Landscapers keep asking us for a mains garden bollard with two spotlights near the top, one on each side, so that one post can light a path and a tree at once. I'd like us to make our own, about 4,000 a year. It should stand between 80 cm and a metre tall. The foot has to fit on a single 120 mm decking board, or on concrete, held by four ordinary 5 mm screws or anchors. The supply is a three-core rubber cable, 6.8 mm thick, that comes up from below. One person sets it up, so keep it under 4 kg.

Each head takes a normal shop-bought GU10 lamp: 5 W LED, 240 V, 50 mm across and 54 mm long with its pins. The owner must be able to change it without tools. Keep the heads slim, at most 65 mm across and 125 mm long. They're aimed by hand, also without tools. Each one should reach straight out to the side, straight down, straight ahead and straight up, to within 5 degrees, and go at least 30 degrees past vertical towards the back. It should take between 0.5 and 2 N m to turn a head, apart from its own weight, and it has to stay where it's put.

These will stand out in the rain all year, some of them by the sea. We want bare, bright metal with no paint to flake, and IP65. All exposed metal must be earthed, with no more than 0.5 ohm to the earth terminal. People lean on garden lights, so 100 N pressing down on the middle of a head mustn't break or bend anything. The head may swing to the end of its travel.

## Design

**What a head does to its arm**

I start with the head, because everything below it follows from it. A GU10 lamp is 50 mm across. A 55 mm bore with a 1.5 mm wall makes the head 58 mm, or 60 over the rim at its joint. I expect it to weigh about 0.5 kg with its centre some 64 mm from the pivot, so its own moment is 0.5 x 9.81 x 0.064 = 0.31 N m. The friction must hold that with a margin.

A hand is a different matter. 100 N on the middle of the head, 66 mm from the pivot, is 6.6 N m. No joint that can be aimed by hand resists that, so the head swings until it meets a stop, and the stop has to be strong.

**Post and arms**

The post is 50 mm drawn tube in 316 stainless steel with a 1.5 mm wall. 316 can stay bare near the sea, polished and passivated. Coated aluminium would be lighter, but it brings back the paint. Two 16 mm arms leave the post 42 mm below the top of the light. Each pivot is 62.5 mm from the post's axis, so a head that points straight down clears the post by 62.5 - 30 - 25 = 7.5 mm. On an arm 10 mm shorter it would strike.

A 40 mm post would look slimmer. But the arms' inner ends carry rubber cable boots, which leave 12 mm between them in the 50 mm post. Taking 5 mm off the radius leaves 2 mm, and the leads cannot turn in that.

The wiring goes at the top, under a cap. A terminal strip in the foot would be out of reach once the post is screwed down. The strip stands on a Z-shaped bracket above the arms and can be lifted over the rim for wiring.

**Getting leads through a joint that turns two ways**

A fork with a cross pin is the obvious tilt joint, but its pin lies in the middle of the arm, where the leads have to go. They would have to hang outside. I use a hollow ball instead, 12.1 mm across, seated in the tip of the arm's sleeve. Its neck runs in a slot that is open to the tip and to one side. The ends of the slot stop the neck in line with the arm and square to it, 90 degrees apart. Two flats on the neck keep the head from spinning on its own axis.

The 6.8 mm supply cable would not fit, so three single leads of 1.5 mm run through a 5 mm passage with a 6.5 mm bend on its centre line. The sleeve's tip needs its 1 mm chamfer. Without it, the corners beside the slot would reach 10.2 mm from the pivot, and the back of the head passes at 10.

For swivel, the sleeve turns on a fixed spigot. A screw in the sleeve runs in a track in the spigot's head and stops after 270 degrees. The travel is centred on the front, which gives 45 degrees past vertical both up and down, and the leads cannot be wound up.

**Keeping a head where it is put**

One stack of four disc springs serves both joints. It pushes a pad against the ball, and the sleeve outward, so that its collar bears behind the spigot's head, with about 430 N. With a friction of 0.23:

- Tilt: 2 faces x 0.23 x 430 N x 6.05 mm = 1.2 N m. The seat wedges a little, so I expect about 1.4.
- Swivel: 0.23 x 430 N x (3.4 + 5.6) mm = 0.9 N m.

A single disc spring is compressed only 0.2 mm, and 0.1 mm of wear would take nearly half its force. Four in series share 0.8 mm and lose about a tenth.

Dry friction may lie anywhere from 0.15 to 0.35, which would put the tilt between 0.9 and 2.1 N m. Both joints of an arm are therefore tried in assembly, and their common shim is chosen to bring each between 0.6 and 1.5 N m.

Stainless steel seizes when it rubs on itself, so the spigot is hard phosphor bronze and the ball hard nickel silver, both running dry on steel.

**Lamp change and water**

A lid at the front would leave 2.5 mm between lamp and bore, too little for fingers. I split the head near mid length instead. The front barrel unscrews on an M56 x 1 thread, and the lamp then stands 24.5 mm proud of the body. The head comes to 112 mm.

The barrel's mouth opens to 57 mm, to take the body's O-ring. In a plain 58 mm barrel that would leave 0.3 mm of wall once the edge is broken, and it could cut the owner's fingers when a lamp is changed. A 60 mm rim makes the mouth 1.5 mm thick, with its edges rounded to 0.5 mm. The body has the same rim, since the rounded mouth is flat only from 57.8 mm outward and would find no seat on a plain body, whose flat ends at 57.6.

The slot in the arm is open to the weather, so I seal behind it. A silicone boot at each end of the arm grips each lead in a 1.2 mm hole, a 20% squeeze. O-rings seal the cap (17.5%), the body (17%) and the stem (22%), silicone gaskets hold the glass at 20%, and a silicone seal at the root of each arm closes its hole in the post. The cap's screw lies on the wet side of its O-ring, so its hole is blind.

**Making it**

At 4,000 lights, and 8,000 of each paired piece, most of the round pieces are turned from bar or tube. The cap and the heads' back plates are investment-cast and then turned, since they combine thin discs with bosses or a thick skirt. The base, gland disc and two post brackets are laser-cut. The lampholder's bracket is stamped in a progressive die, and boots, seals and gaskets are moulded. The body tube and front barrel are turned from thick tube, which wastes metal but gives threads, grooves and polished outside from one piece. Lamps, holders, glass, gland, terminal strip, springs, O-rings and screws are bought.

**Order of assembly**

1. Weld the gland disc and base to the post from below, and the back plates to the body tubes. Polish them and fit the gland.
2. Hold the backing bracket in the post. Put collar and saddle on each spigot, push it through the post into the bracket, and tighten the nut. The bracket is a U whose legs spread onto the bore, so the nuts do not pull on a bare 1.5 mm wall.
3. Load ball, pad, springs and shim into the sleeve. Tighten the collar, try the torques, correct the shim and fit the stop screw.
4. Screw on the head's body and lock it. Draw the leads, fit the boots and the earth, then holder, lamp and barrel.
5. Screw in the post's earth tag and the terminal bracket. Wire the strip above the rim, lower it, screw it down and close the cap.

**Check against the brief**

- Height: met, 900 mm. Foot: met, 96 mm, with four 6 mm holes. Cable from below: met, through a gland that grips up to 7 mm.
- Mass: met, about 3.2 kg, half of it the post.
- Heads: met, 60 x 112 mm.
- Lamp change without tools: met by the layout. How stiff the greased barrel feels is to be tested.
- Aim: met. 0.1 mm of play at the tilt stops is about 1 degree.
- 0.5 to 2 N m: to be tested, with wear. One shim sets both joints of an arm, so it serves only if their frictions are much alike. The lowest setting accepted, 0.6, is nearly twice the head's own moment.
- 100 N on a head: to be tested. The spigot's thread root sees 9.6 N m, or 160 MPa. The knuckle's groove sees at most 250 MPa, which is why both are hard-drawn. At the upper swivel stop, 45 degrees past vertical, the load acts at 47 mm and presses on the stop screw with about 0.9 kN. Whether the screw's short thread in the sleeve bears that, and whether the sleeve's lips beside the slot hold the ball without spreading when the head is forced against its in-line stop, are the open points.
- Bare metal by the sea: missed at the ball; 316 elsewhere outside, to be tested. The ball and its neck show in the slot and will dull. That is not the bright metal asked for, but stainless steel would seize there. Either a bright metal has to be found that runs dry in the sleeve without seizing, and the tilt's friction and wear tried with it, or the buyer must say whether so small a dull spot may stay. The model below still has the ball that will dull.
- IP65: to be tested.
- Earth: a screw in each head and one in the backing bracket, whose legs press on the post's bore and so earth the post. Sleeve and collar are earthed only through the joint's pressed faces, the cap through its screw, and the front barrel through its greased thread, so the 0.5 ohm is to be measured there too.

Some weak spots stay open. The post is sealed and has no drain, so damp that it breathes in gathers on the gland disc. It needs a membrane vent there, or a test in damp and cold that shows it can do without. The base is welded only from below, which leaves a fine crevice above, where salt water can attack even 316. That seam must be closed, by a weld or a sealant. Neither vent nor closed seam is in the model yet. The stop screw has only 2.7 turns of thread, so it is set once, with locker; if they don't bear the 0.9 kN, the sleeve needs a thicker wall there. One I accept: the barrel has 1 mm of wall beside its thread.

A sideways push is not in the brief, but it will happen. 100 N at arm height puts 86 N m on the foot. The tube sees only 32 MPa, but the base's thinner ring round the post, and the installer's anchors, should be tried with it.

design.py (build123d, millimetres) builds the pieces and their assembly, and ends with product, the parts list, where each made piece names the folder of its shop programs. Part 1 of 2:

FILE: design.py
"""Garden bollard in 316 stainless steel with two GU10 spotlights that tilt and swivel."""

from math import cos, radians, sin, sqrt, tan

from build123d import *


# Post, base and cap
HEIGHT = 900
POST_D = 50
POST_WALL = 1.5  # drawn tube, bought to 0.25 outside and 0.3 in the bore
POST_BORE = POST_D - 2 * POST_WALL
BASE_D, BASE_T, BASE_ROUND = 96, 6, 2
ANCHOR_D, ANCHOR_CIRCLE = 6, 72
RECESS_D, RECESS = 60, 2  # room for the weld under the base
SLIP, PLAY, FIT = 0.3, 0.1, 0.05  # play on raw tube, of loose fits and of close fits
DISC_D, DISC_T, DISC_Z = 46.6, 4, 26  # gland disc in the post's foot
CAP_D, CAP_RIM, DOME_D, DOME_H = 51, 1.5, 46, 4
SKIRT_L, SKIRT_BORE = 15, 33  # the skirt is thick enough to keep the cap screw's hole blind
LEAD_IN = 15  # degrees, where a bore takes an O-ring
TOP_D, TOP_L, CAP_SEAT_D, CAP_SEAT_L = 48.4, 8, 47.6, 16  # the post's top is bored: the O-ring passes the screw hole unsqueezed
CAP_SCREW_AT, CAP_SCREW_HOLE, CAP_THREAD = 5, 3.4, 4.9  # at the back, in a blind hole above the seal
CAP_GROOVE_AT, CAP_GROOVE_D, CAP_GROOVE_W = 12, 44.3, 2.7  # O-ring, greased
PRY_D, PRY_DEPTH = 8, 1.2  # notch for a screwdriver under the cap's rim, at the back
POST_TOP = HEIGHT - DOME_H - CAP_RIM

# Arms; the places along an arm count from the post's axis
ARM_D, ARM_Z = 16, HEIGHT - 42
SADDLE_END, COLLAR_GAP, COLLAR_END, SEAM_W, ARM_TIP = 29.5, 0.2, 37, 0.5, 70
SLEEVE_START = COLLAR_END  # the collar's shoulder seats on a land of the sleeve, at the bottom of their seam
SEAM_CHAMFER, TIP_CHAMFER, EDGE_BREAK = 0.5, 1, 0.2
SADDLE_BORE, SEAL_SEAT, HUB_D, HUB_END = 13, 27.5, 12.5, 32.5  # the saddle is the spigot's outer nut; its hub lies in the collar
SEAL_D, SEAL_SQUEEZE = 12.2, 0.5
TAIL_D, TAIL_HOLE, TAIL_END, TAIL_THREAD = 10, 10.2, 12.5, 21.5  # lamp thread M10 x 1
TAIL_FLAT, TAIL_FLAT_L = 4.2, 11  # from the axis, length
FINE, THREAD_CHAMFER = 1, 0.6  # pitch and start of the lamp and barrel threads
WIRE_WAY, NOSE_D, NOSE_L, BARB_D, BARB_L = 5, 6.2, 4, 6.8, 1.5  # bore for the leads, and the boots' seats
BOOT_D, BOOT_L, BOOT_GRIP, BOOT_END, STRETCH = 10, 6, 3.5, 2, 0.8
LEAD_HOLE, LEAD_CIRCLE = 1.2, 2.6  # a boot seals on each of the three leads

# Tilt joint: disc springs press a hollow ball into its seat in the sleeve's tip; it slips at about 1.4 N m, the head weighs on it with 0.31
TILT = 90
PIVOT = 62.5
SLEEVE_BORE, SEAT_ANGLE, SEAT_END_D, SEAT_END_Z, DRILL_POINT = 12.2, 25, 9, 4.6, 140
BALL_D, NECK_D, NECK_FLATS, HEAD_Z, SOCKET = SLEEVE_BORE - PLAY, 9, 8, 10, 5  # the neck goes on into the head
SLOT_W, SLOT_END_R, SLOT_FLOOR_R = NECK_FLATS + PLAY, 2.5, 2
STEM_D, STEM_HOLE, STEM_L = 8, 8.2, 22  # lamp thread M8 x 1
STEM_GROOVE_D, STEM_GROOVE_W = 6.7, 2.2  # the thread's relief holds an O-ring
PAD_BORE, PAD_T, PAD_FRONT = 5.5, 2.5, 4.7
SPRINGS, SPRING_D, SPRING_BORE, SPRING_T = 4, 12, 6.2, 0.6
SPRING_FREE, SPRING_FITTED, SHIM_T = 0.95, 0.75, 1  # 430 N; each joint is shimmed to its torque, in steps of 0.1 or 45 N
CABLE_BEND = 6.5  # radius of the leads' way through the ball
NECK_Z = sqrt(BALL_D**2 - NECK_D**2) / 2

# Swivel joint: the collar screws home in the sleeve and pulls the spigot's head against the same springs; it slips at about 0.9 N m
SWIVEL, SWIVEL_MIDDLE = 270, (-90, 90)  # centred on the front, right and left, so that a head aims straight down and straight up
JOURNAL_D, JOURNAL_START = SLEEVE_BORE - FIT, 42  # the spigot's head
JOURNAL_END = PIVOT - PAD_FRONT - PAD_T - SPRINGS * SPRING_FITTED - SHIM_T
COLLAR_THREAD_D, COLLAR_PITCH, RELIEF_D, RELIEF_W = 14, 0.75, 12.9, 1.2  # M14 x 0.75
SLEEVE_THREAD_END, SLEEVE_CORE_END = 42.8, 43.6
SPANNER_HOLE, SPANNER_AT = 2.5, 34.9  # for a pin spanner DIN 1810 B, at the back
STOP_D, STOP_L, STOP_AT = 4, 4, 48.6  # set screw in the sleeve's underside, set flush once: it stops the swivel
TRACK_D, TRACK_START, TRACK_END_R, LUG_DROP = 7.5, 46.2, 1, 0.3  # its track in the spigot's head, which leaves a lug

# Heads; the places along a head count from its back
HEAD_D, BODY_L, BARREL_L, HEAD_CHAMFER = 58, 62, 50, 0.4
WINDOW_D, LIP, FRONT_CHAMFER = 45, 1, 0.6
HEAD_BORE, PLATE_D, PLATE_T, BOSS_D, BOSS_H, CAST_FILLET = 55, 56, 3, 16, 14, 1
SOCKET_MOUTH, SOCKET_FLOOR = 9.7, SOCKET + STEM_GROOVE_W + SLIP  # the stem screws into the boss beyond it, and a nut locks it
EARTH_Y, EARTH_BOSS_D, EARTH_BOSS_H, EARTH_THREAD = 16, 7, 10, 6.5  # earth screws in the heads and the post
JOINT_D, JOINT_L, JOINT_BORE, JOINT_THREAD = 56, 10.5, 51, 12.5  # M56 x 1
TAPER_Z, TAPER_L = BODY_L - 4, (HEAD_BORE - JOINT_BORE) / 2  # where the body's bore narrows under the thread
BODY_GROOVE_AT, BODY_GROOVE_D, BODY_GROOVE_W = 1.5, 53.7, 2.2  # O-ring, greased like the thread
MOUTH_D, MOUTH_L, FLARE_D = 56.2, 4.3, 57  # the barrel's mouth opens wider than the O-ring
RIM_D, RIM_L, RIM_FOOT, RIM_ROUND = 60, 2, 3, 0.5  # on both sides of the joint: it keeps the mouth thick and blunt, and seats it
GLASS_FACE_D, GLASS_STEP = 44, 2  # the glass is stepped, to lie flush in the window
GLASS_D, GLASS_T, GLASS_SEAT_D = 51, 3, 53
GASKET_D, GASKET_BORE, GASKET_RIM, GASKET_T, GASKET_FITTED = 52.8, 45.4, 1.2, 1.5, 1.2
RING_D, RING_BORE, RING_T, RING_THREAD = 54, 46, 4, 6  # M54 x 1
NOTCH_W, NOTCH_DEPTH = 3, 1.5  # for the ring's key
GLASS_Z = BARREL_L - LIP - GASKET_FITTED - GLASS_T
RING_Z = GLASS_Z - GASKET_FITTED - RING_T

# Brackets and electric parts
BACKING_W, BACKING_T, BACKING_BEND, BACKING_FLOOR, BACKING_TOP = 18, 4, 5, 24, 10  # open U behind both arms
BACKING_PLAY = 0.5  # a side, for the raw bore and the bends; the nuts spread the legs until their edges bear in the bore
BACKING_X = sqrt(POST_BORE**2 - BACKING_W**2) / 2 - BACKING_PLAY
TONGUE_W = 11  # for the earth screw
RISER_W, RISER_T, RISER_Y, RISER_TOP, RISER_END = 17, 2, 9, 12, 8  # terminal bracket: it carries the strip above the arms
FOOT_Y, FOOT_END, FOOT_HOLE = 16, 20.5, 3.4  # its foot, on a tongue at the backing bracket's front
POLE_PITCH, POLE_Z, POLE_L, BLOCK_H, TOWER_H = 8, 3.4, 12.5, 6.4, 13  # terminal strip
HAT_W, HAT_T, HAT_H, HAT_GAP, HAT_SPAN = 16, 2, 22, 21, 46  # holder bracket
HOLDER_D, HOLDER_H, EAR_SPAN, EAR_T, LOCK_TURN = 25, 14, 38, 3, 60
PIN_GAP, PIN_L, PIN_D, PIN_HEAD_D, PIN_HEAD_L = 10, 7, 3.2, 5, 2.8  # GU10 cap
LAMP_D, LAMP_L = 50, 47  # without the pins
TAIL_NUT_T, STEM_NUT_T, TAIL_WASHER_T, STEM_WASHER_T, EARTH_WASHER_T, TAG_T = 3, 4, 0.9, 0.8, 0.4, 0.75
M3, M2_5, GLAND_D = 3, 2.5, 12
SUPPLY_D, CORE_D = 6.8, 1.5  # the leads are single wires of 0.5 mm2 in FEP, 300/500 V
SLEEVING_D = 4.5  # silicone sleeving, bore 3.5, in which three leads lie loose; it only guards them against chafing

POSE_TILT, POSE_SWIVEL = (52, 55), (-11, 13)

UP = (Align.CENTER, Align.CENTER, Align.MIN)
DOWN = (Align.CENTER, Align.CENTER, Align.MAX)


def rims(part, d):
    """The round edges of one diameter, from the lowest to the highest."""
    return part.edges().filter_by(GeomType.CIRCLE).filter_by(lambda e: abs(2 * e.radius - d) < 0.001).sort_by(Axis.Z)


def make_ring(d, bore, t):
    with BuildPart() as ring:
        with BuildSketch():
            Circle(d / 2)
            Circle(bore / 2, mode=Mode.SUBTRACT)
        extrude(amount=t)
    return ring.part


def lead_in(wide, narrow):
    """Length of the taper between two bores."""
    return (wide - narrow) / 2 / tan(radians(LEAD_IN))


def make_post():
    top, seat = POST_TOP - RECESS, TOP_L + lead_in(TOP_D, CAP_SEAT_D)
    with BuildPart() as post:
        with BuildSketch(Plane.XZ):
            Polygon((POST_BORE / 2, 0), (POST_D / 2, 0), (POST_D / 2, top), (TOP_D / 2, top), (TOP_D / 2, top - TOP_L), (CAP_SEAT_D / 2, top - seat),
                    (CAP_SEAT_D / 2, top - CAP_SEAT_L), (POST_BORE / 2, top - CAP_SEAT_L - SEAM_CHAMFER), align=None)
        revolve(axis=Axis.Z)
        chamfer(rims(post, TOP_D)[-1], EDGE_BREAK)
        with Locations(Plane.YZ.shift_origin((0, 0, ARM_Z - RECESS))):
            Hole(TAIL_HOLE / 2)
        for d, below in ((CAP_SCREW_HOLE, CAP_SCREW_AT), (PRY_D, PRY_DEPTH - PRY_D / 2)):
            with Locations(Plane((0, 0, top - below), z_dir=(0, 1, 0))):
                Cylinder(d / 2, POST_D, align=UP, mode=Mode.SUBTRACT)
    return post.part


def make_base():
    with BuildPart() as base:
        Cylinder(BASE_D / 2, BASE_T, align=UP)
        fillet(rims(base, BASE_D)[-1], BASE_ROUND)
        chamfer(rims(base, BASE_D)[0], SEAM_CHAMFER)
        Cylinder(RECESS_D / 2, RECESS, align=UP, mode=Mode.SUBTRACT)
        Hole((POST_D + SLIP) / 2)
        with PolarLocations(ANCHOR_CIRCLE / 2, 4, start_angle=45):
            Hole(ANCHOR_D / 2)
    return base.part


def make_gland_disc():
    return make_ring(DISC_D, GLAND_D, DISC_T)  # tapped M12 x 1.5 for the gland


def make_cap():
    skirt_d, band_d = CAP_SEAT_D - PLAY, TOP_D - PLAY
    with BuildPart() as cap:
        with BuildSketch(Plane.XZ):
            with BuildLine():
                Polyline((0, CAP_RIM + DOME_H), (0, 0), (CAP_D / 2, 0), (CAP_D / 2, CAP_RIM), (DOME_D / 2, CAP_RIM))
                TangentArc((0, CAP_RIM + DOME_H), (DOME_D / 2, CAP_RIM), tangent=(1, 0))
            make_face()
        revolve(axis=Axis.Z)
        fillet(rims(cap, CAP_D)[-1], TIP_CHAMFER)
        with Locations((0, 0, -SKIRT_L)):
            add(make_ring(skirt_d, SKIRT_BORE, SKIRT_L))
        with Locations((0, 0, -TOP_L)):
            add(make_ring(band_d, SKIRT_BORE, TOP_L))
        chamfer(rims(cap, skirt_d)[0], SEAM_CHAMFER)
        fillet(rims(cap, SKIRT_BORE)[-1], CAST_FILLET)
        with Locations((0, 0, -CAP_GROOVE_AT - CAP_GROOVE_W / 2)):
            add(make_ring(CAP_D, CAP_GROOVE_D, CAP_GROOVE_W), mode=Mode.SUBTRACT)
        with Locations(Plane((0, band_d / 2, -CAP_SCREW_AT), z_dir=(0, 1, 0))):
            Hole(M3 / 2, CAP_THREAD)
    return cap.part


def make_saddle():
    """Origin on the post's axis, which runs along x."""
    with BuildPart() as saddle:
        Cylinder(ARM_D / 2, SADDLE_END, align=UP)
        Cylinder(HUB_D / 2, HUB_END, align=UP)
        Cylinder(SADDLE_BORE / 2, SEAL_SEAT, align=UP, mode=Mode.SUBTRACT)
        Hole(TAIL_D / 2, HUB_END)
        chamfer([rims(saddle, ARM_D)[-1], rims(saddle, HUB_D)[-1]], EDGE_BREAK)
        Cylinder(POST_D / 2, 2 * ARM_D, rotation=(0, 90, 0), mode=Mode.SUBTRACT)
    return saddle.part


def make_post_seal():
    """Drawn free; it is laid in the saddle, hollow to hollow, and squeezed onto the post."""
    with BuildPart() as seal:
        add(make_ring(SEAL_D, TAIL_D, SEAL_SEAT + SEAL_SQUEEZE))
        Cylinder(POST_D / 2, 2 * ARM_D, rotation=(0, 90, 0), mode=Mode.SUBTRACT)
    return seal.part


def make_nose():
    """The barbed end of a thread, which a boot grips."""
    with BuildPart() as nose:
        Cylinder(NOSE_D / 2, NOSE_L, align=UP)
        with Locations((0, 0, NOSE_L - BARB_L)):
            Cone(BARB_D / 2, NOSE_D / 2, BARB_L, align=UP)
    return nose.part


def make_spigot():
    """Origin on the post's axis; +x is the middle of the swivel."""
    with BuildPart() as spigot:
        for d, start, end in ((TAIL_D, TAIL_END, JOURNAL_START), (JOURNAL_D, JOURNAL_START, JOURNAL_END - LUG_DROP), (TRACK_D, TRACK_START, JOURNAL_END)):
            with Locations((0, 0, start)):
                Cylinder(d / 2, end - start, align=UP)
        chamfer(rims(spigot, TAIL_D)[0], THREAD_CHAMFER)
        chamfer(rims(spigot, JOURNAL_D)[-1], EDGE_BREAK)
        with Locations(Pos(0, 0, TAIL_END) * Rot(180, 0, 0)):
            add(make_nose())
        Hole(WIRE_WAY / 2, JOURNAL_END)
        chamfer(rims(spigot, WIRE_WAY)[-1], SEAM_CHAMFER)
        with BuildSketch(Plane.XY.offset(TRACK_START)) as track:
            Circle(ARM_D / 2)
            Circle(TRACK_D / 2, mode=Mode.SUBTRACT)
            with Locations((-STOP_D / 2 / sin(radians(SWIVEL / 2)), 0)):  # the lug's square corner
                Rectangle(ARM_D, ARM_D, rotation=SWIVEL / 2, align=Align.MIN, mode=Mode.SUBTRACT)
            fillet(track.vertices().group_by(Axis.X)[1], TRACK_END_R)
        extrude(amount=ARM_D, mode=Mode.SUBTRACT)
        with Locations((-TAIL_FLAT, 0, TAIL_END)):
            Box(TAIL_D, TAIL_D, TAIL_FLAT_L, align=(Align.MAX, Align.CENTER, Align.MIN), mode=Mode.SUBTRACT)
    return spigot.part


def make_collar():
    """Origin on the post's axis. It runs on the spigot's shank, and is tightened against the sleeve's end with 5 N m."""
    with BuildPart() as collar:
        for d, start, end in ((ARM_D, SADDLE_END + COLLAR_GAP, COLLAR_END), (RELIEF_D, COLLAR_END, JOURNAL_START), (COLLAR_THREAD_D, COLLAR_END + RELIEF_W, JOURNAL_START)):
            with Locations((0, 0, start)):
                Cylinder(d / 2, end - start, align=UP)
        Cylinder(SADDLE_BORE / 2, HUB_END + COLLAR_GAP, align=UP, mode=Mode.SUBTRACT)
        Hole((TAIL_D + FIT) / 2, JOURNAL_START)
        chamfer([rims(collar, ARM_D)[-1], rims(collar, COLLAR_THREAD_D)[-1]], SEAM_CHAMFER)
        chamfer([rims(collar, ARM_D)[0], rims(collar, TAIL_D + FIT)[-1]], EDGE_BREAK)
        with Locations(Plane((0, 0, SPANNER_AT), z_dir=(-1, 0, 0))):
            Cylinder(SPANNER_HOLE / 2, ARM_D, align=UP, mode=Mode.SUBTRACT)
    return collar.part


def cone_z(d):
    """Where the cone that leads into the ball's seat is d across; from the pivot."""
    return (BALL_D / cos(radians(SEAT_ANGLE)) - d) / 2 / tan(radians(SEAT_ANGLE))


def make_sleeve():
    """Origin at the pivot; the slot opens to +x and +z."""
    start, tip, thread_end, core_end = (at - PIVOT for at in (SLEEVE_START, ARM_TIP, SLEEVE_THREAD_END, SLEEVE_CORE_END))
    point = SEAT_END_Z + SEAT_END_D / 2 / tan(radians(DRILL_POINT / 2))
    core_d, seat_d, land_d = COLLAR_THREAD_D - COLLAR_PITCH, BALL_D * cos(radians(SEAT_ANGLE)), ARM_D - 2 * SEAM_CHAMFER
    with BuildPart() as sleeve:
        with BuildSketch(Plane.XZ):
            with BuildLine():
                seat = RadiusArc((SEAT_END_D / 2, NECK_Z), (seat_d / 2, cone_z(seat_d)), BALL_D / 2)
                Polyline(seat @ 1, (SLEEVE_BORE / 2, cone_z(SLEEVE_BORE)), (SLEEVE_BORE / 2, core_end + SEAM_CHAMFER), (core_d / 2, core_end),
                         (core_d / 2, thread_end), (COLLAR_THREAD_D / 2, thread_end), (COLLAR_THREAD_D / 2, start),
                         (land_d / 2, start), (land_d / 2, start + SEAM_W), (ARM_D / 2, start + SEAM_W + SEAM_CHAMFER),
                         (ARM_D / 2, tip), (0, tip), (0, point), (SEAT_END_D / 2, SEAT_END_Z), seat @ 0)
            make_face()
        revolve(axis=Axis.Z)
        chamfer(rims(sleeve, ARM_D)[-1], TIP_CHAMFER)
        with BuildPart(mode=Mode.SUBTRACT) as slot:  # its floor and its end stop the neck
            with BuildSketch(Plane.YZ.offset(-NECK_D / 2)), Locations((0, -NECK_D / 2)):
                RectangleRounded(SLOT_W, ARM_D, SLOT_END_R, align=(Align.CENTER, Align.MIN))
            extrude(amount=ARM_D)
            fillet(slot.faces().sort_by(Axis.X)[0].edges(), SLOT_FLOOR_R)
        with Locations(Plane((0, 0, STOP_AT - PIVOT), z_dir=(1, 0, 0))):
            Cylinder(STOP_D / 2, ARM_D, align=UP, mode=Mode.SUBTRACT)
    return sleeve.part


def make_knuckle():
    """Origin at the ball's centre, stem along +z; the opening for the leads fans from -z to +x."""
    shoulder, end = HEAD_Z + SOCKET, HEAD_Z + STEM_L
    thread_start = shoulder + STEM_GROOVE_W
    with BuildPart() as knuckle:
        with BuildSketch(Plane.XZ):
            with BuildLine():
                TangentArc((0, -BALL_D / 2), (NECK_D / 2, NECK_Z), tangent=(1, 0))
                Polyline((NECK_D / 2, NECK_Z), (NECK_D / 2, shoulder), (STEM_GROOVE_D / 2, shoulder), (STEM_GROOVE_D / 2, thread_start),
                         (STEM_D / 2, thread_start), (STEM_D / 2, end - (STEM_D - NOSE_D) / 2), (NOSE_D / 2, end), (0, end), (0, -BALL_D / 2))
            make_face()
        revolve(axis=Axis.Z)
        with Locations((0, 0, end)):
            add(make_nose())
        with BuildSketch(Plane.XY.offset(NECK_Z)):  # flats that run in the slot
            with GridLocations(1, NECK_FLATS + 2, 1, 2):
                Rectangle(NECK_D, 2)
        extrude(amount=shoulder - NECK_Z, mode=Mode.SUBTRACT)
        with BuildSketch(Plane.XZ):
            with BuildLine():
                throat = CenterArc((CABLE_BEND, CABLE_BEND), CABLE_BEND, 180, 90)
                Polyline(throat @ 1, (BALL_D, 0), (BALL_D, -BALL_D), (0, -BALL_D), throat @ 0)
            make_face()
        extrude(amount=WIRE_WAY / 2, both=True, mode=Mode.SUBTRACT)
        Hole(WIRE_WAY / 2, 2 * end)
        with BuildSketch(Plane.XY.offset(CABLE_BEND)):  # the leads bend round a smooth throat
            Circle(WIRE_WAY / 2)
            split(bisect_by=Plane.YZ)
        revolve(axis=Axis((CABLE_BEND, 0, CABLE_BEND), (0, -1, 0)), revolution_arc=90, mode=Mode.SUBTRACT)
    return knuckle.part


def make_friction_pad():
    with BuildPart() as pad:
        add(make_ring(BALL_D, PAD_BORE, PAD_T))
        chamfer([rims(pad, BALL_D)[-1], rims(pad, PAD_BORE)[0]], SEAM_CHAMFER)
        with Locations((0, 0, PAD_T + PAD_FRONT)):
            Sphere(BALL_D / 2, mode=Mode.SUBTRACT)
    return pad.part


def make_cable_boot():
    """Drawn free. Its mouth seals and hooks behind a barb; the barb lies in a hollow, so that it doesn't stretch the leads' holes."""
    mouth = BOOT_GRIP - BARB_L
    with BuildPart() as boot:
        Cylinder(BOOT_D / 2, BOOT_L, align=UP)
        fillet(rims(boot, BOOT_D)[-1], 1)
        Cylinder((NOSE_D - STRETCH) / 2, mouth, align=UP, mode=Mode.SUBTRACT)
        with Locations((0, 0, mouth)):
            Cylinder(BARB_D / 2, BOOT_L - BOOT_END - mouth, align=UP, mode=Mode.SUBTRACT)
        with PolarLocations(LEAD_CIRCLE / 2, 3):
            Hole(LEAD_HOLE / 2)
    return boot.part

def make_body_tube():
    with BuildPart() as body:
        with BuildSketch(Plane.XZ):
            Polygon((PLATE_D / 2, 0), (HEAD_D / 2, 0), (HEAD_D / 2, BODY_L - RIM_FOOT), (RIM_D / 2, BODY_L - RIM_L),
                    (RIM_D / 2, BODY_L), (JOINT_D / 2, BODY_L),
                    (JOINT_D / 2, BODY_L + JOINT_L), (JOINT_BORE / 2, BODY_L + JOINT_L), (JOINT_BORE / 2, TAPER_Z + TAPER_L),
                    (HEAD_BORE / 2, TAPER_Z), (HEAD_BORE / 2, PLATE_T), (PLATE_D / 2, PLATE_T), align=None)
        revolve(axis=Axis.Z)
        chamfer([rims(body, HEAD_D)[0], rims(body, JOINT_BORE)[-1]], HEAD_CHAMFER)
        fillet(rims(body, RIM_D), RIM_ROUND)
        chamfer(rims(body, JOINT_D)[-1], THREAD_CHAMFER)
        with Locations((0, 0, BODY_L + BODY_GROOVE_AT)):
            add(make_ring(HEAD_D, BODY_GROOVE_D, BODY_GROOVE_W), mode=Mode.SUBTRACT)
    return body.part

def plate_blank(stock=0):
    """The back plate without its holes; as cast, it has stock on its outer face, rim and boss."""
    with BuildPart() as blank:
        with Locations((0, 0, PLATE_T)):
            Cylinder((PLATE_D - PLAY) / 2 + stock, PLATE_T + stock, align=DOWN)
        Cylinder(BOSS_D / 2, BOSS_H + stock, align=UP)
        with Locations((0, EARTH_Y)):
            Cylinder(EARTH_BOSS_D / 2, EARTH_BOSS_H, align=UP)
        fillet([rims(blank, BOSS_D)[0], rims(blank, EARTH_BOSS_D)[0]], CAST_FILLET)
    return blank.part


def make_back_plate():
    with BuildPart() as plate:
        add(plate_blank())
        with Locations(Rot(180, 0, 0)):  # socket for the knuckle's neck and its O-ring, and the stem's thread
            CounterBoreHole(STEM_D / 2, (NECK_D + FIT) / 2, SOCKET_FLOOR)
        Cone(SOCKET_MOUTH / 2, (NECK_D + FIT) / 2, lead_in(SOCKET_MOUTH, NECK_D + FIT), align=UP, mode=Mode.SUBTRACT)
        with Locations((0, EARTH_Y, EARTH_BOSS_H)):
            Hole(M3 / 2, EARTH_THREAD)
    return plate.part


def make_front_barrel():
    ring_end = RING_Z + RING_THREAD
    with BuildPart() as barrel:
        with BuildSketch(Plane.XZ):
            Polygon((FLARE_D / 2, 0), (RIM_D / 2, 0), (RIM_D / 2, RIM_L), (HEAD_D / 2, RIM_FOOT),
                    (HEAD_D / 2, BARREL_L), (WINDOW_D / 2, BARREL_L),
                    (WINDOW_D / 2, BARREL_L - LIP), (GLASS_SEAT_D / 2, BARREL_L - LIP), (GLASS_SEAT_D / 2, ring_end),
                    (RING_D / 2, ring_end), (RING_D / 2, RING_Z), (HEAD_BORE / 2, RING_Z - 0.5), (HEAD_BORE / 2, JOINT_THREAD),
                    (JOINT_D / 2, JOINT_THREAD), (JOINT_D / 2, MOUTH_L), (MOUTH_D / 2, MOUTH_L - 0.1),
                    (MOUTH_D / 2, lead_in(FLARE_D, MOUTH_D)), align=None)
        revolve(axis=Axis.Z)
        chamfer(rims(barrel, HEAD_D)[-1], FRONT_CHAMFER)
        chamfer(rims(barrel, WINDOW_D)[-1], EDGE_BREAK)
        fillet([*rims(barrel, RIM_D), *rims(barrel, FLARE_D)], RIM_ROUND)
    return barrel.part


def make_glass_gasket():
    """Drawn free. One on each face of the glass; the rim keeps its edge off the steel."""
    with BuildPart() as gasket:
        add(make_ring(GASKET_D, GASKET_BORE, GASKET_T))
        with Locations((0, 0, -GASKET_RIM)):
            add(make_ring(GASKET_D, GLASS_D, GASKET_RIM))
    return gasket.part


def make_glass_ring():
    with BuildPart() as ring:
        add(make_ring(RING_D, RING_BORE, RING_T))
        chamfer(rims(ring, RING_D), THREAD_CHAMFER)
        Box(RING_D + 1, NOTCH_W, NOTCH_DEPTH, align=UP, mode=Mode.SUBTRACT)
    return ring.part


def make_holder_bracket():
    """Bent with an inner radius of its thickness; its ears are tapped for the holder."""
    leg, foot, top = (HAT_GAP + HAT_T) / 2, HAT_T / 2, HAT_H - HAT_T / 2
    with BuildPart() as bracket:
        with BuildSketch(Plane.XZ):
            with BuildLine():
                FilletPolyline((-HAT_SPAN / 2, top), (-leg, top), (-leg, foot), (leg, foot), (leg, top), (HAT_SPAN / 2, top), radius=1.5 * HAT_T)
            trace(line_width=HAT_T)
        extrude(amount=HAT_W / 2, both=True)
        Hole(STEM_HOLE / 2)
        with Locations((-EAR_SPAN / 2, 0, HAT_H), (EAR_SPAN / 2, 0, HAT_H)):
            Hole(M3 / 2, HAT_T)
    return bracket.part


def make_backing_bracket():
    """Drawn free, origin on the arms' axis. It is open above for a ring spanner; its tongues carry the terminal bracket and the earth screw."""
    leg, floor = BACKING_X - BACKING_T / 2, -BACKING_FLOOR - BACKING_T / 2
    with BuildPart() as bracket:
        with BuildSketch(Plane.XZ):
            with BuildLine():
                FilletPolyline((-leg, BACKING_TOP), (-leg, floor), (leg, floor), (leg, BACKING_TOP), radius=BACKING_BEND + BACKING_T / 2)
            trace(line_width=BACKING_T)
        extrude(amount=BACKING_W / 2, both=True)
        with BuildSketch(Plane.XY.offset(-BACKING_FLOOR)):
            Rectangle(RISER_W, FOOT_END, align=(Align.CENTER, Align.MAX))
            with Locations((0, EARTH_Y / 2)):
                SlotCenterToCenter(EARTH_Y, TONGUE_W, rotation=90)
        extrude(amount=-BACKING_T)
        with BuildSketch(Plane.YZ):  # the holes' flat sides key the spigots
            Circle(TAIL_HOLE / 2)
            split(bisect_by=Plane.YZ.offset(TAIL_FLAT + PLAY), keep=Keep.BOTTOM)
        extrude(amount=POST_D, both=True, mode=Mode.SUBTRACT)
        with Locations((0, 0, -BACKING_FLOOR)), Locations((-POLE_PITCH / 2, -FOOT_Y), (POLE_PITCH / 2, -FOOT_Y), (0, EARTH_Y)):
            Hole(M3 / 2, BACKING_T)
    return bracket.part


def make_terminal_bracket():
    """Origin on the arms' axis. A Z that rises in front of the boots, bent with an inner radius of its thickness."""
    foot, top = RISER_T / 2 - BACKING_FLOOR, RISER_TOP - RISER_T / 2
    with BuildPart() as bracket:
        with BuildSketch(Plane.YZ):
            with BuildLine():
                FilletPolyline((-FOOT_END, foot), (-RISER_Y, foot), (-RISER_Y, top), (RISER_END, top), radius=1.5 * RISER_T)
            trace(line_width=RISER_T)
        extrude(amount=RISER_W / 2, both=True)
        for y, d in ((-FOOT_Y, FOOT_HOLE), (0, M2_5)):
            with Locations((0, y)), GridLocations(POLE_PITCH, 1, 2, 1):
                Hole(d / 2)
    return bracket.part


# Bought parts


def make_glass():
    with BuildPart() as glass:
        Cylinder(GLASS_D / 2, GLASS_T, align=UP)
        Cylinder(GLASS_FACE_D / 2, GLASS_T + GLASS_STEP, align=UP)
    return glass.part


def make_o_ring(bore, cord):
    with BuildPart() as ring:
        Torus((bore + cord) / 2, cord / 2)
    return ring.part


def make_disc_spring():
    """Drawn free, about its middle plane."""
    h = SPRING_FREE / 2
    with BuildPart() as disc:
        with BuildSketch(Plane.XZ):
            Polygon((SPRING_D / 2, -h), (SPRING_D / 2, SPRING_T - h), (SPRING_BORE / 2, h), (SPRING_BORE / 2, h - SPRING_T), align=None)
        revolve(axis=Axis.Z)
    return disc.part


def make_nut(d, flats, t):
    with BuildPart() as nut:
        with BuildSketch():
            RegularPolygon(flats / 2, 6, major_radius=False)
            Circle(d / 2, mode=Mode.SUBTRACT)
        extrude(amount=t)
    return nut.part


def make_pan_screw(d, length, head_d, head_h):
    with BuildPart() as screw:
        Cylinder(head_d / 2, head_h, align=UP)
        fillet(rims(screw, head_d)[-1], head_h / 2)
        Cylinder(d / 2, length, align=DOWN)
        with Locations((0, 0, head_h)):
            Box(d, d / 5, head_h / 2, align=DOWN, mode=Mode.SUBTRACT)
            Box(d / 5, d, head_h / 2, align=DOWN, mode=Mode.SUBTRACT)
    return screw.part


def make_set_screw():
    with BuildPart() as screw:
        Cylinder(STOP_D / 2, STOP_L, align=DOWN)
        chamfer(rims(screw, STOP_D)[0], 0.48)
        with BuildSketch():
            RegularPolygon(1, 6, major_radius=False)
        extrude(amount=-1.5, mode=Mode.SUBTRACT)
    return screw.part


def make_earth_tag():
    with BuildPart() as tag:
        with BuildSketch():
            Circle(2.85)
            Rectangle(4.8, 2.8, align=(Align.MIN, Align.CENTER))
            Circle(1.6, mode=Mode.SUBTRACT)
        extrude(amount=TAG_T)
        with Locations(Plane.YZ.offset(4.2).shift_origin((4.2, 0, 1.65))):
            add(make_ring(3.3, 1.8, 4.8))  # crimp barrel
    return tag.part


def make_gland_body():
    with BuildPart() as gland:
        with BuildSketch(Plane.XY.offset(1)):
            RegularPolygon(7.5, 6, major_radius=False)
        extrude(amount=12.5)
        with Locations((0, 0, 1)):
            Cylinder(7.2, 20, align=UP)
            Cylinder(GLAND_D / 2, 8, align=DOWN)
        fillet(rims(gland, 14.4)[-1], 2.5)
        Hole(3.9)
    return gland.part


def make_terminal_tubes():
    with BuildPart() as tubes:
        with BuildSketch(Plane.XZ), Locations((0, POLE_Z)), GridLocations(POLE_PITCH, 1, 3, 1):
            Circle(2.2)
            Circle(1.4, mode=Mode.SUBTRACT)
        extrude(amount=POLE_L / 2, both=True)
        with Locations((0, 0, POLE_Z + 1.5)), GridLocations(POLE_PITCH, 8.4, 3, 2):
            Cylinder(M2_5 / 2, 6.6, align=UP)  # clamp screws
    return tubes.part


def make_terminal_housing():
    with BuildPart() as housing:
        Box(21, 5, 2.5, align=UP)
        with GridLocations(POLE_PITCH, 1, 3, 1):
            Box(7, 16.5, BLOCK_H, align=UP)
        with GridLocations(POLE_PITCH, 8.4, 3, 2):
            Cylinder(3, TOWER_H, align=UP)
            with Locations((0, 0, POLE_Z)):
                Cylinder(1.75, TOWER_H, align=UP, mode=Mode.SUBTRACT)
        with GridLocations(POLE_PITCH, 1, 2, 1):
            Hole(1.35)
        with Locations(Plane.XZ.shift_origin((0, 0, POLE_Z))), GridLocations(POLE_PITCH, 1, 3, 1):
            Hole(2.2)
    return housing.part


def make_holder_contacts():
    with BuildPart() as contacts:
        with GridLocations(PIN_GAP, 1, 2, 1):
            Cylinder(1.5, HOLDER_H - PIN_L, align=UP)
    return contacts.part


def make_holder_body():
    """GU10 holder: the pins' heads enter the wide holes and turn under the lips, onto the contacts."""
    with BuildPart() as holder:
        Cylinder(HOLDER_D / 2, HOLDER_H, align=UP)
        with BuildSketch():
            SlotCenterToCenter(EAR_SPAN, 8)
            with GridLocations(EAR_SPAN, 1, 2, 1):
                Circle(1.7, mode=Mode.SUBTRACT)
        extrude(amount=EAR_T)
        for width, depth in ((PIN_HEAD_D + 0.4, PIN_HEAD_L), (PIN_D + 0.4, PIN_L)):
            with BuildSketch(Plane.XY.offset(HOLDER_H - PIN_L)):
                for start in (0, 180):
                    SlotArc(Edge.make_circle(PIN_GAP / 2, start_angle=start, end_angle=start + LOCK_TURN), width)
            extrude(amount=depth, mode=Mode.SUBTRACT)
        with Locations((0, 0, HOLDER_H)), PolarLocations(PIN_GAP / 2, 2, start_angle=LOCK_TURN):
            Hole(PIN_HEAD_D / 2 + 0.3, PIN_L)
        add(make_holder_contacts(), mode=Mode.SUBTRACT)
    return holder.part


def make_lamp_pins():
    with BuildPart() as pins:
        with Locations((0, 0, -PIN_L)), GridLocations(PIN_GAP, 1, 2, 1):
            Cylinder(PIN_D / 2, PIN_L, align=UP)
            Cylinder(PIN_HEAD_D / 2, PIN_HEAD_L, align=UP)
    return pins.part


def make_lamp_body():
    with BuildPart() as body:
        with BuildSketch(Plane.XZ):
            with BuildLine():
                bowl = TangentArc((11, 15), (LAMP_D / 2, LAMP_L - 4), tangent=(0.8, 1))
                Polyline(bowl @ 0, (10, 15), (10, 1), (9, 0), (0, 0), (0, LAMP_L), (LAMP_D / 2, LAMP_L), bowl @ 1)
            make_face()
        revolve(axis=Axis.Z)
        with Locations((0, 0, LAMP_L)):
            Hole(LAMP_D / 2 - 2, 3)
    return body.part


def make_lamp_lens():
    with BuildPart() as lens:
        with Locations((0, 0, LAMP_L - 3)):
            Cylinder(LAMP_D / 2 - 2, 2.2, align=UP)
    return lens.part


def point(place, x=0, y=0, z=0):
    return list((place * Pos(x, y, z)).position)


def way(place, x=0, y=0, z=0):
    return list((place * Pos(x, y, z)).position - place.position)


if __name__ == "__main__":
    FLIP = Rot(180, 0, 0)
    hub = Pos(0, 0, ARM_Z)
    shelf = hub * Pos(0, 0, -BACKING_FLOOR)
    block = hub * Pos(0, 0, RISER_TOP)
    cap = Pos(0, 0, POST_TOP)
    gland = Pos(0, 0, DISC_Z) * FLIP
    arms = [hub * Rot(0, 0, side) * Rot(0, 90, 0) for side in (0, 180)]
    spigots = [arm * Rot(0, 0, middle) for arm, middle in zip(arms, SWIVEL_MIDDLE)]
    collars = [arm * Rot(0, 0, middle + swivel) for arm, middle, swivel in zip(arms, SWIVEL_MIDDLE, POSE_SWIVEL)]
    sleeves = [arm * Rot(0, 0, swivel) * Pos(0, 0, PIVOT) for arm, swivel in zip(arms, POSE_SWIVEL)]
    knuckles = [sleeve * Rot(0, tilt, 0) for sleeve, tilt in zip(sleeves, POSE_TILT)]
    heads = [knuckle * Pos(0, 0, HEAD_Z) for knuckle in knuckles]
    brackets = [head * Pos(0, 0, BOSS_H) for head in heads]
    holders = [bracket * Pos(0, 0, HAT_H) for bracket in brackets]
    lamps = [holder * Pos(0, 0, HOLDER_H) for holder in holders]
    barrels = [head * Pos(0, 0, BODY_L) for head in heads]
    tails = [arm * Pos(0, 0, BACKING_X - BACKING_T) * FLIP for arm in arms]
    earths = [head * Pos(0, EARTH_Y, EARTH_BOSS_H) for head in heads] + [shelf * Pos(0, EARTH_Y, 0) * Rot(0, 0, 180)]
    noses = [head * Pos(0, 0, STEM_L) for head in heads] + [arm * Pos(0, 0, TAIL_END) * FLIP for arm in arms]
    boots = [nose * Pos(0, 0, NOSE_L - BOOT_GRIP) for nose in noses]
    stack = [Pos(0, 0, -PAD_FRONT - PAD_T - (i + 0.5) * SPRING_FITTED) * Rot(180 * (i + 1), 0, 0) for i in range(SPRINGS)]
    glass_faces = [Pos(0, 0, GLASS_Z + GLASS_T), Pos(0, 0, GLASS_Z) * FLIP]

    assembly = Compound(children=[
        make_base(),  # Base-1
        Pos(0, 0, RECESS) * make_post(),  # Post-1
        cap * make_cap(),  # Cap-1
        cap * Pos(0, 0, -CAP_GROOVE_AT) * make_o_ring(44, 2),  # Cap O-ring-1
        cap * Pos(0, POST_D / 2, -CAP_SCREW_AT) * Rot(-90, 0, 0) * make_pan_screw(M3, 4, 5.6, 2.4),  # Cap screw-1
        Pos(0, 0, DISC_Z) * make_gland_disc(),  # Gland disc-1
        gland * make_gland_body(),  # Gland body-1
        gland * make_ring(15, GLAND_D, 1.25),  # Gland washer-1
        gland * Pos(0, 0, 6) * make_ring(8.2, SUPPLY_D, 13),  # Gland grommet-1
        hub * make_backing_bracket(),  # Backing bracket-1
        hub * make_terminal_bracket(),  # Terminal bracket-1
        *[shelf * Pos(x * POLE_PITCH / 2, -FOOT_Y, RISER_T) * make_pan_screw(M3, 6, 5.6, 2.4) for x in (-1, 1)],  # Bracket screw
        block * make_terminal_housing(),  # Terminal housing-1
        block * make_terminal_tubes(),  # Terminal tubes-1
        *[block * Pos(x * POLE_PITCH / 2, 0, BLOCK_H) * make_pan_screw(M2_5, 10, 5, 2.1) for x in (-1, 1)],  # Terminal screw
        *[p * make_saddle() for p in arms],  # Saddle
        *[p * make_post_seal() for p in arms],  # Post seal
        *[p * make_spigot() for p in spigots],  # Spigot
        *[p * make_collar() for p in collars],  # Collar
        *[p * make_ring(18, 10.5, TAIL_WASHER_T) for p in tails],  # Spigot washer
        *[p * Pos(0, 0, TAIL_WASHER_T) * make_nut(TAIL_D, 14, TAIL_NUT_T) for p in tails],  # Spigot nut
        *[p * Pos(0, 0, JOURNAL_END) * make_ring(12, 6, SHIM_T) for p in arms],  # Shim
        *[p * make_sleeve() for p in sleeves],  # Sleeve
        *[p * Pos(ARM_D / 2, 0, STOP_AT - PIVOT) * Rot(0, 90, 0) * make_set_screw() for p in sleeves],  # Stop screw
        *[p * place * make_disc_spring() for p in sleeves for place in stack],  # Disc spring
        *[p * Pos(0, 0, -PAD_FRONT - PAD_T) * make_friction_pad() for p in sleeves],  # Friction pad
        *[p * make_knuckle() for p in knuckles],  # Knuckle
        *[p * make_back_plate() for p in heads],  # Back plate
        *[p * make_body_tube() for p in heads],  # Body tube
        *[p * Pos(0, 0, SOCKET + STEM_GROOVE_W / 2) * make_o_ring(6.5, 1.5) for p in heads],  # Stem O-ring
        *[p * make_holder_bracket() for p in brackets],  # Holder bracket
        *[p * Pos(0, 0, HAT_T) * make_ring(15, 8.4, STEM_WASHER_T) for p in brackets],  # Stem washer
        *[p * Pos(0, 0, HAT_T + STEM_WASHER_T) * make_nut(STEM_D, 13, STEM_NUT_T) for p in brackets],  # Stem nut
        *[p * make_cable_boot() for p in boots],  # Cable boot
        *[p * make_ring(6, 3.2, EARTH_WASHER_T) for p in earths],  # Earth washer
        *[p * Pos(0, 0, EARTH_WASHER_T) * make_earth_tag() for p in earths],  # Earth tag
        *[p * Pos(0, 0, EARTH_WASHER_T + TAG_T) * make_pan_screw(M3, 6, 5.6, 2.4) for p in earths],  # Earth screw
        *[p * make_holder_body() for p in holders],  # Holder body
        *[p * make_holder_contacts() for p in holders],  # Holder contacts
        *[p * Pos(x * EAR_SPAN / 2, 0, EAR_T) * make_pan_screw(M3, 6, 5.6, 2.4) for p in holders for x in (-1, 1)],  # Holder screw
        *[p * make_lamp_pins() for p in lamps],  # Lamp pins
        *[p * make_lamp_body() for p in lamps],  # Lamp body
        *[p * make_lamp_lens() for p in lamps],  # Lamp lens
        *[p * Pos(0, 0, BODY_GROOVE_AT + BODY_GROOVE_W / 2) * make_o_ring(53.5, 1.5) for p in barrels],  # Body O-ring
        *[p * make_front_barrel() for p in barrels],  # Front barrel
        *[p * face * make_glass_gasket() for p in barrels for face in glass_faces],  # Glass gasket
        *[p * Pos(0, 0, GLASS_Z) * make_glass() for p in barrels],  # Glass
        *[p * Pos(0, 0, RING_Z) * make_glass_ring() for p in barrels],  # Glass ring
    ])

    def made(folder, material="stainless steel 316", finish="polished stainless steel", **more):
        return {"folder": folder, "material": material, "finish": finish, **more}

    def bought(name, material="stainless steel A4", finish="stainless steel", **more):
        return {"bought": name, "material": material, "finish": finish, **more}

    def thread(male, d, start, end, pitch=FINE):
        return {"male": male, "d": d, "pitch": pitch, "from": [0, 0, start], "to": [0, 0, end]}

    def copies(n, *names):
        return [f"{name}-{n}" for name in names]

    def put(*names, by, travel=30, **more):
        return {"put": list(names), "from": by, "travel": travel, **more}

    def group(name, first, *steps):
        return {"group": name, "steps": [{"put": [first]}, *steps]}

    def earthing(n):
        return [put(name, by=way(earths[n - 1], z=1), travel=70) for name in copies(n, "Earth washer", "Earth tag", "Earth screw")]

    def lead(finish, *through, d=CORE_D):
        return {"d": d, "finish": finish, "through": list(through)}

    def on(body, place, at, toward):
        return [body, point(place, *at), way(place, *toward)]

    TOP, BELOW = [0, 0, 1], [0, 0, -1]
    CORES = ("blue plastic", "green plastic", "brown plastic")  # neutral, earth, live; the earth core is green and yellow
    bodies, joints, stops, arm_order = {"frame": []}, [], [], []
    joins = [
        ["Base-1", "Post-1", "weld"],  # TIG, from below
        ["Gland disc-1", "Post-1", "weld"],  # TIG, through the open foot
    ]
    order = [
        group("post", "Post-1", put("Gland disc-1", by=BELOW, travel=40), put("Base-1", by=BELOW),
              put("Gland body-1", "Gland washer-1", "Gland grommet-1", by=BELOW, travel=40)),
        {"put": ["@post"]},
        put("Backing bracket-1", by=TOP, travel=70),
    ]

    # The supply cable rises to the terminal strip; the rest of its 2 m goes down into the footing
    fork = on("frame", shelf, (13, -13.5, 6), TOP)
    poles = [(i - 1) * POLE_PITCH for i in range(3)]
    cables = [lead("black rubber", *[["frame", [x, y, z], TOP] for x, y, z in ((0, 0, SUPPLY_D / 2), (0, 0, DISC_Z + 12), (13, -13.5, DISC_Z + 70))], fork, d=SUPPLY_D)]
    cables += [lead(core, fork, on("frame", block, (x, -17, -5), TOP), on("frame", block, (x, -POLE_L / 3, POLE_Z), (0, 1, 0))) for core, x in zip(CORES, poles)]
    cables += [lead(CORES[1], on("frame", block, (0, POLE_L / 3, POLE_Z), (0, 1, 0)), on("frame", block, (-3, 20, -6), BELOW),
                    on("frame", shelf, (-17, 12, -8), BELOW), on("frame", shelf, (-12, 17, -8), TOP), on("frame", earths[2], (7, 0, 2), (-1, 0, 0)))]

    for n, side in enumerate(("right", "left"), 1):
        arm, sleeve, knuckle, head = arms[n - 1], sleeves[n - 1], knuckles[n - 1], heads[n - 1]
        tilt, swivel = POSE_TILT[n - 1], POSE_SWIVEL[n - 1] - SWIVEL_MIDDLE[n - 1]
        out, back, front, rear = way(arm, z=1), way(arm, z=-1), way(head, z=1), way(head, z=-1)
        springs = [f"Disc spring-{SPRINGS * (n - 1) + i + 1}" for i in range(SPRINGS)]
        screws, gaskets = ([f"{name}-{2 * n - 1}", f"{name}-{2 * n}"] for name in ("Holder screw", "Glass gasket"))
        holder, lamp = copies(n, "Holder body", "Holder contacts"), copies(n, "Lamp body", "Lamp pins", "Lamp lens")
        arm_body, head_body = f"{side} arm", f"{side} head"

        bodies[arm_body] = copies(n, "Sleeve", "Collar", "Stop screw", "Friction pad", "Shim") + springs
        # For a lamp change the barrel unscrews and the lamp twists out; in use both are fast in the head
        bodies[head_body] = [*screws, *gaskets, *holder, *lamp, *copies(
            n, "Knuckle", "Back plate", "Body tube", "Stem O-ring", "Holder bracket", "Stem washer", "Stem nut", "Cable boot",
            "Earth washer", "Earth tag", "Earth screw", "Body O-ring", "Front barrel", "Glass", "Glass ring")]
        joins += [
            [*copies(n, "Back plate", "Body tube"), "weld"],  # TIG without filler, polished flush
            [*copies(n, "Cable boot", "Knuckle"), "press"],  # stretched over the barb and hooked behind it
            [f"Cable boot-{n + 2}", f"Spigot-{n}", "press"],
        ]
        joints += [
            # The spigot's head rubs on the shim and on the collar's end
            {"name": f"{side} swivel", "type": "hinge", "on": "frame", "moves": arm_body, "at": point(arm, z=JOURNAL_START), "axis": out,
             "range": [-SWIVEL / 2 - swivel, SWIVEL / 2 - swivel], "holds_by": copies(n, "Shim", "Spigot")},
            # A ball that the neck's flats keep to one axis; it rubs in the sleeve's seat as well as on the pad
            {"name": f"{side} tilt", "type": "hinge", "on": arm_body, "moves": head_body, "at": point(sleeve), "axis": way(sleeve, y=1),
             "range": [-tilt, TILT - tilt], "holds_by": copies(n, "Friction pad", "Knuckle")},
        ]
        for joint, pair in zip(joints[-2:], (("Stop screw", "Spigot"), ("Knuckle", "Sleeve"))):
            stops += [{"joint": joint["name"], "at": end, "between": copies(n, *pair)} for end in joint["range"]]

        order += [
            # The saddle is run up to the collar, turned back a quarter turn so that the collar stays free, and on until its hollow lines up
            group(f"{side} spigot", f"Spigot-{n}", *[put(name, by=back, travel=40) for name in copies(n, "Collar", "Saddle", "Post seal")]),
            put(f"@{side} spigot", by=out),
            # A ratchet ring spanner 14 takes the nut down between the tails, before any lead is threaded
            *[{"put": [name], "path": [way(arm, z=-TAIL_END + 2), [0, 0, 60]]} for name in copies(n, "Spigot washer", "Spigot nut")],
        ]
        arm_order += [
            group(f"{side} joint", f"Sleeve-{n}",
                  put(f"Knuckle-{n}", by=back, travel=65, turn={"at": point(sleeve), "axis": way(sleeve, y=1), "angle": -tilt}),
                  *[put(name, by=back) for name in (f"Friction pad-{n}", *springs, f"Shim-{n}")]),
            put(f"@{side} joint", by=out),  # shimmed to the joints' torque; the collar is tightened on its shoulder
            put(f"Stop screw-{n}", by=way(sleeve, x=1), travel=10),
            put(f"Stem O-ring-{n}", by=front),
            group(f"{side} cup", f"Body tube-{n}", put(f"Back plate-{n}", by=rear)),
            put(f"@{side} cup", by=front),  # screwed on to a gauge between it and the arm's tip
            *[put(name, by=front, travel=80) for name in copies(n, "Holder bracket", "Stem washer", "Stem nut")],
            # Sleeving and leads are drawn through the straight arm; each boot is threaded on outside, and slid down the leads onto its barb
            put(f"Cable boot-{n}", by=front, travel=80),
            {"put": [f"Cable boot-{n + 2}"], "path": [way(arm, z=-TAIL_END + 2), [0, 0, 60]]},
            *earthing(n),
            put(*holder, by=front, travel=40),
            put(*screws, by=front, travel=40),
            put(f"Body O-ring-{n}", by=front),
            put(*lamp, by=front, turn={"at": point(head), "axis": front, "angle": LOCK_TURN}),
            group(f"{side} front", f"Front barrel-{n}", *[put(name, by=rear, travel=60) for name in (gaskets[0], f"Glass-{n}", gaskets[1], f"Glass ring-{n}")]),
            put(f"@{side} front", by=front, travel=50),
        ]

        # Three leads run from the terminal strip into the head. They twist in the sleeving, which lies captive between the boots,
        # and slide in the boots' holes as the head tilts; their slack hangs under the arms, and lets the strip be lifted out wired
        sleeved = [on("frame", arm, (0, 0, TAIL_END), TOP), on("frame", arm, (0, 0, JOURNAL_START), TOP), on(arm_body, sleeve, (0, 0, -CABLE_BEND), TOP),
                   on(head_body, knuckle, (0, 0, CABLE_BEND), TOP), on(head_body, head, (0, 0, STEM_L), TOP)]
        neutral, live = ([on(head_body, holders[n - 1], (x * PIN_GAP / 2, 0, 0), TOP)] for x in (-1, 1))
        earth = [on(head_body, head, (5, 14, 29), (1, 1, -1)), on(head_body, earths[n - 1], (7, 0, 2), (-1, 0, 0))]
        cables += [lead("black rubber", *sleeved, d=SLEEVING_D)]
        for core, x, turn, end in zip(CORES, poles, (240, 120, 0), (neutral, earth, live)):
            slack = [on("frame", block, (x, POLE_L / 3, POLE_Z), (0, 1, 0)), on("frame", block, (x + out[0], 17, -8), BELOW),
                     on("frame", shelf, (x / 2 + out[0], 8, 7), (0, -1, 0)), on("frame", hub, (out[0], x / 4, -7), TOP)]
            into = [on("frame", boots[n + 1] * Rot(0, 0, turn), (LEAD_CIRCLE / 2, 0, z), BELOW) for z in (BOOT_L, BOOT_GRIP)]
            onward = [on(head_body, boots[n - 1] * Rot(0, 0, turn), (LEAD_CIRCLE / 2, 0, z), TOP) for z in (BOOT_GRIP, BOOT_L)]
            cables += [lead(core, *slack, *into, *sleeved, *onward, *end)]
    order += [
        *arm_order,
        *earthing(3),
        put("Terminal bracket-1", by=TOP, travel=70),
        put("Bracket screw-1", "Bracket screw-2", by=TOP, travel=70),
        # The strip is wired above the post's rim and goes in wired; then the supply cable is drawn back and its gland tightened
        put("Terminal housing-1", "Terminal tubes-1", by=TOP),
        put("Terminal screw-1", "Terminal screw-2", by=TOP),
        group("cap", "Cap-1", put("Cap O-ring-1", by=BELOW)),
        put("@cap", by=TOP),
        put("Cap screw-1", by=[0, 1, 0], travel=10),
    ]

    GLAND = "nylon cable gland M12 x 1.5 for a tapped wall, grips 4 to 7 mm, IP68"
    STRIP = "screw terminal strip, three ways at 8 mm, 2.5 mm2, 250 V"
    HOLDER = "ceramic lampholder GU10 with fixing ears, 250 V, 2 A, T250"
    LAMP = "reflector lamp GU10, 50 x 54, LED 5 W, 350 lm, 220-240 V"
    product = {
        "name": "Garden bollard with two adjustable spotlights",
        "yearly": 4000,
        "pieces": {
            "Base": made("base"),
            "Post": made("post"),
            "Cap": made("cap"),
            "Gland disc": made("gland_disc", finish="stainless steel"),
            "Backing bracket": made("backing_bracket", finish="stainless steel"),
            "Terminal bracket": made("terminal_bracket", "stainless steel 304", "stainless steel"),
            "Saddle": made("saddle", threads=[thread(False, TAIL_D, SEAL_SEAT, HUB_END)]),
            "Post seal": made("post_seal", "silicone", "black rubber"),
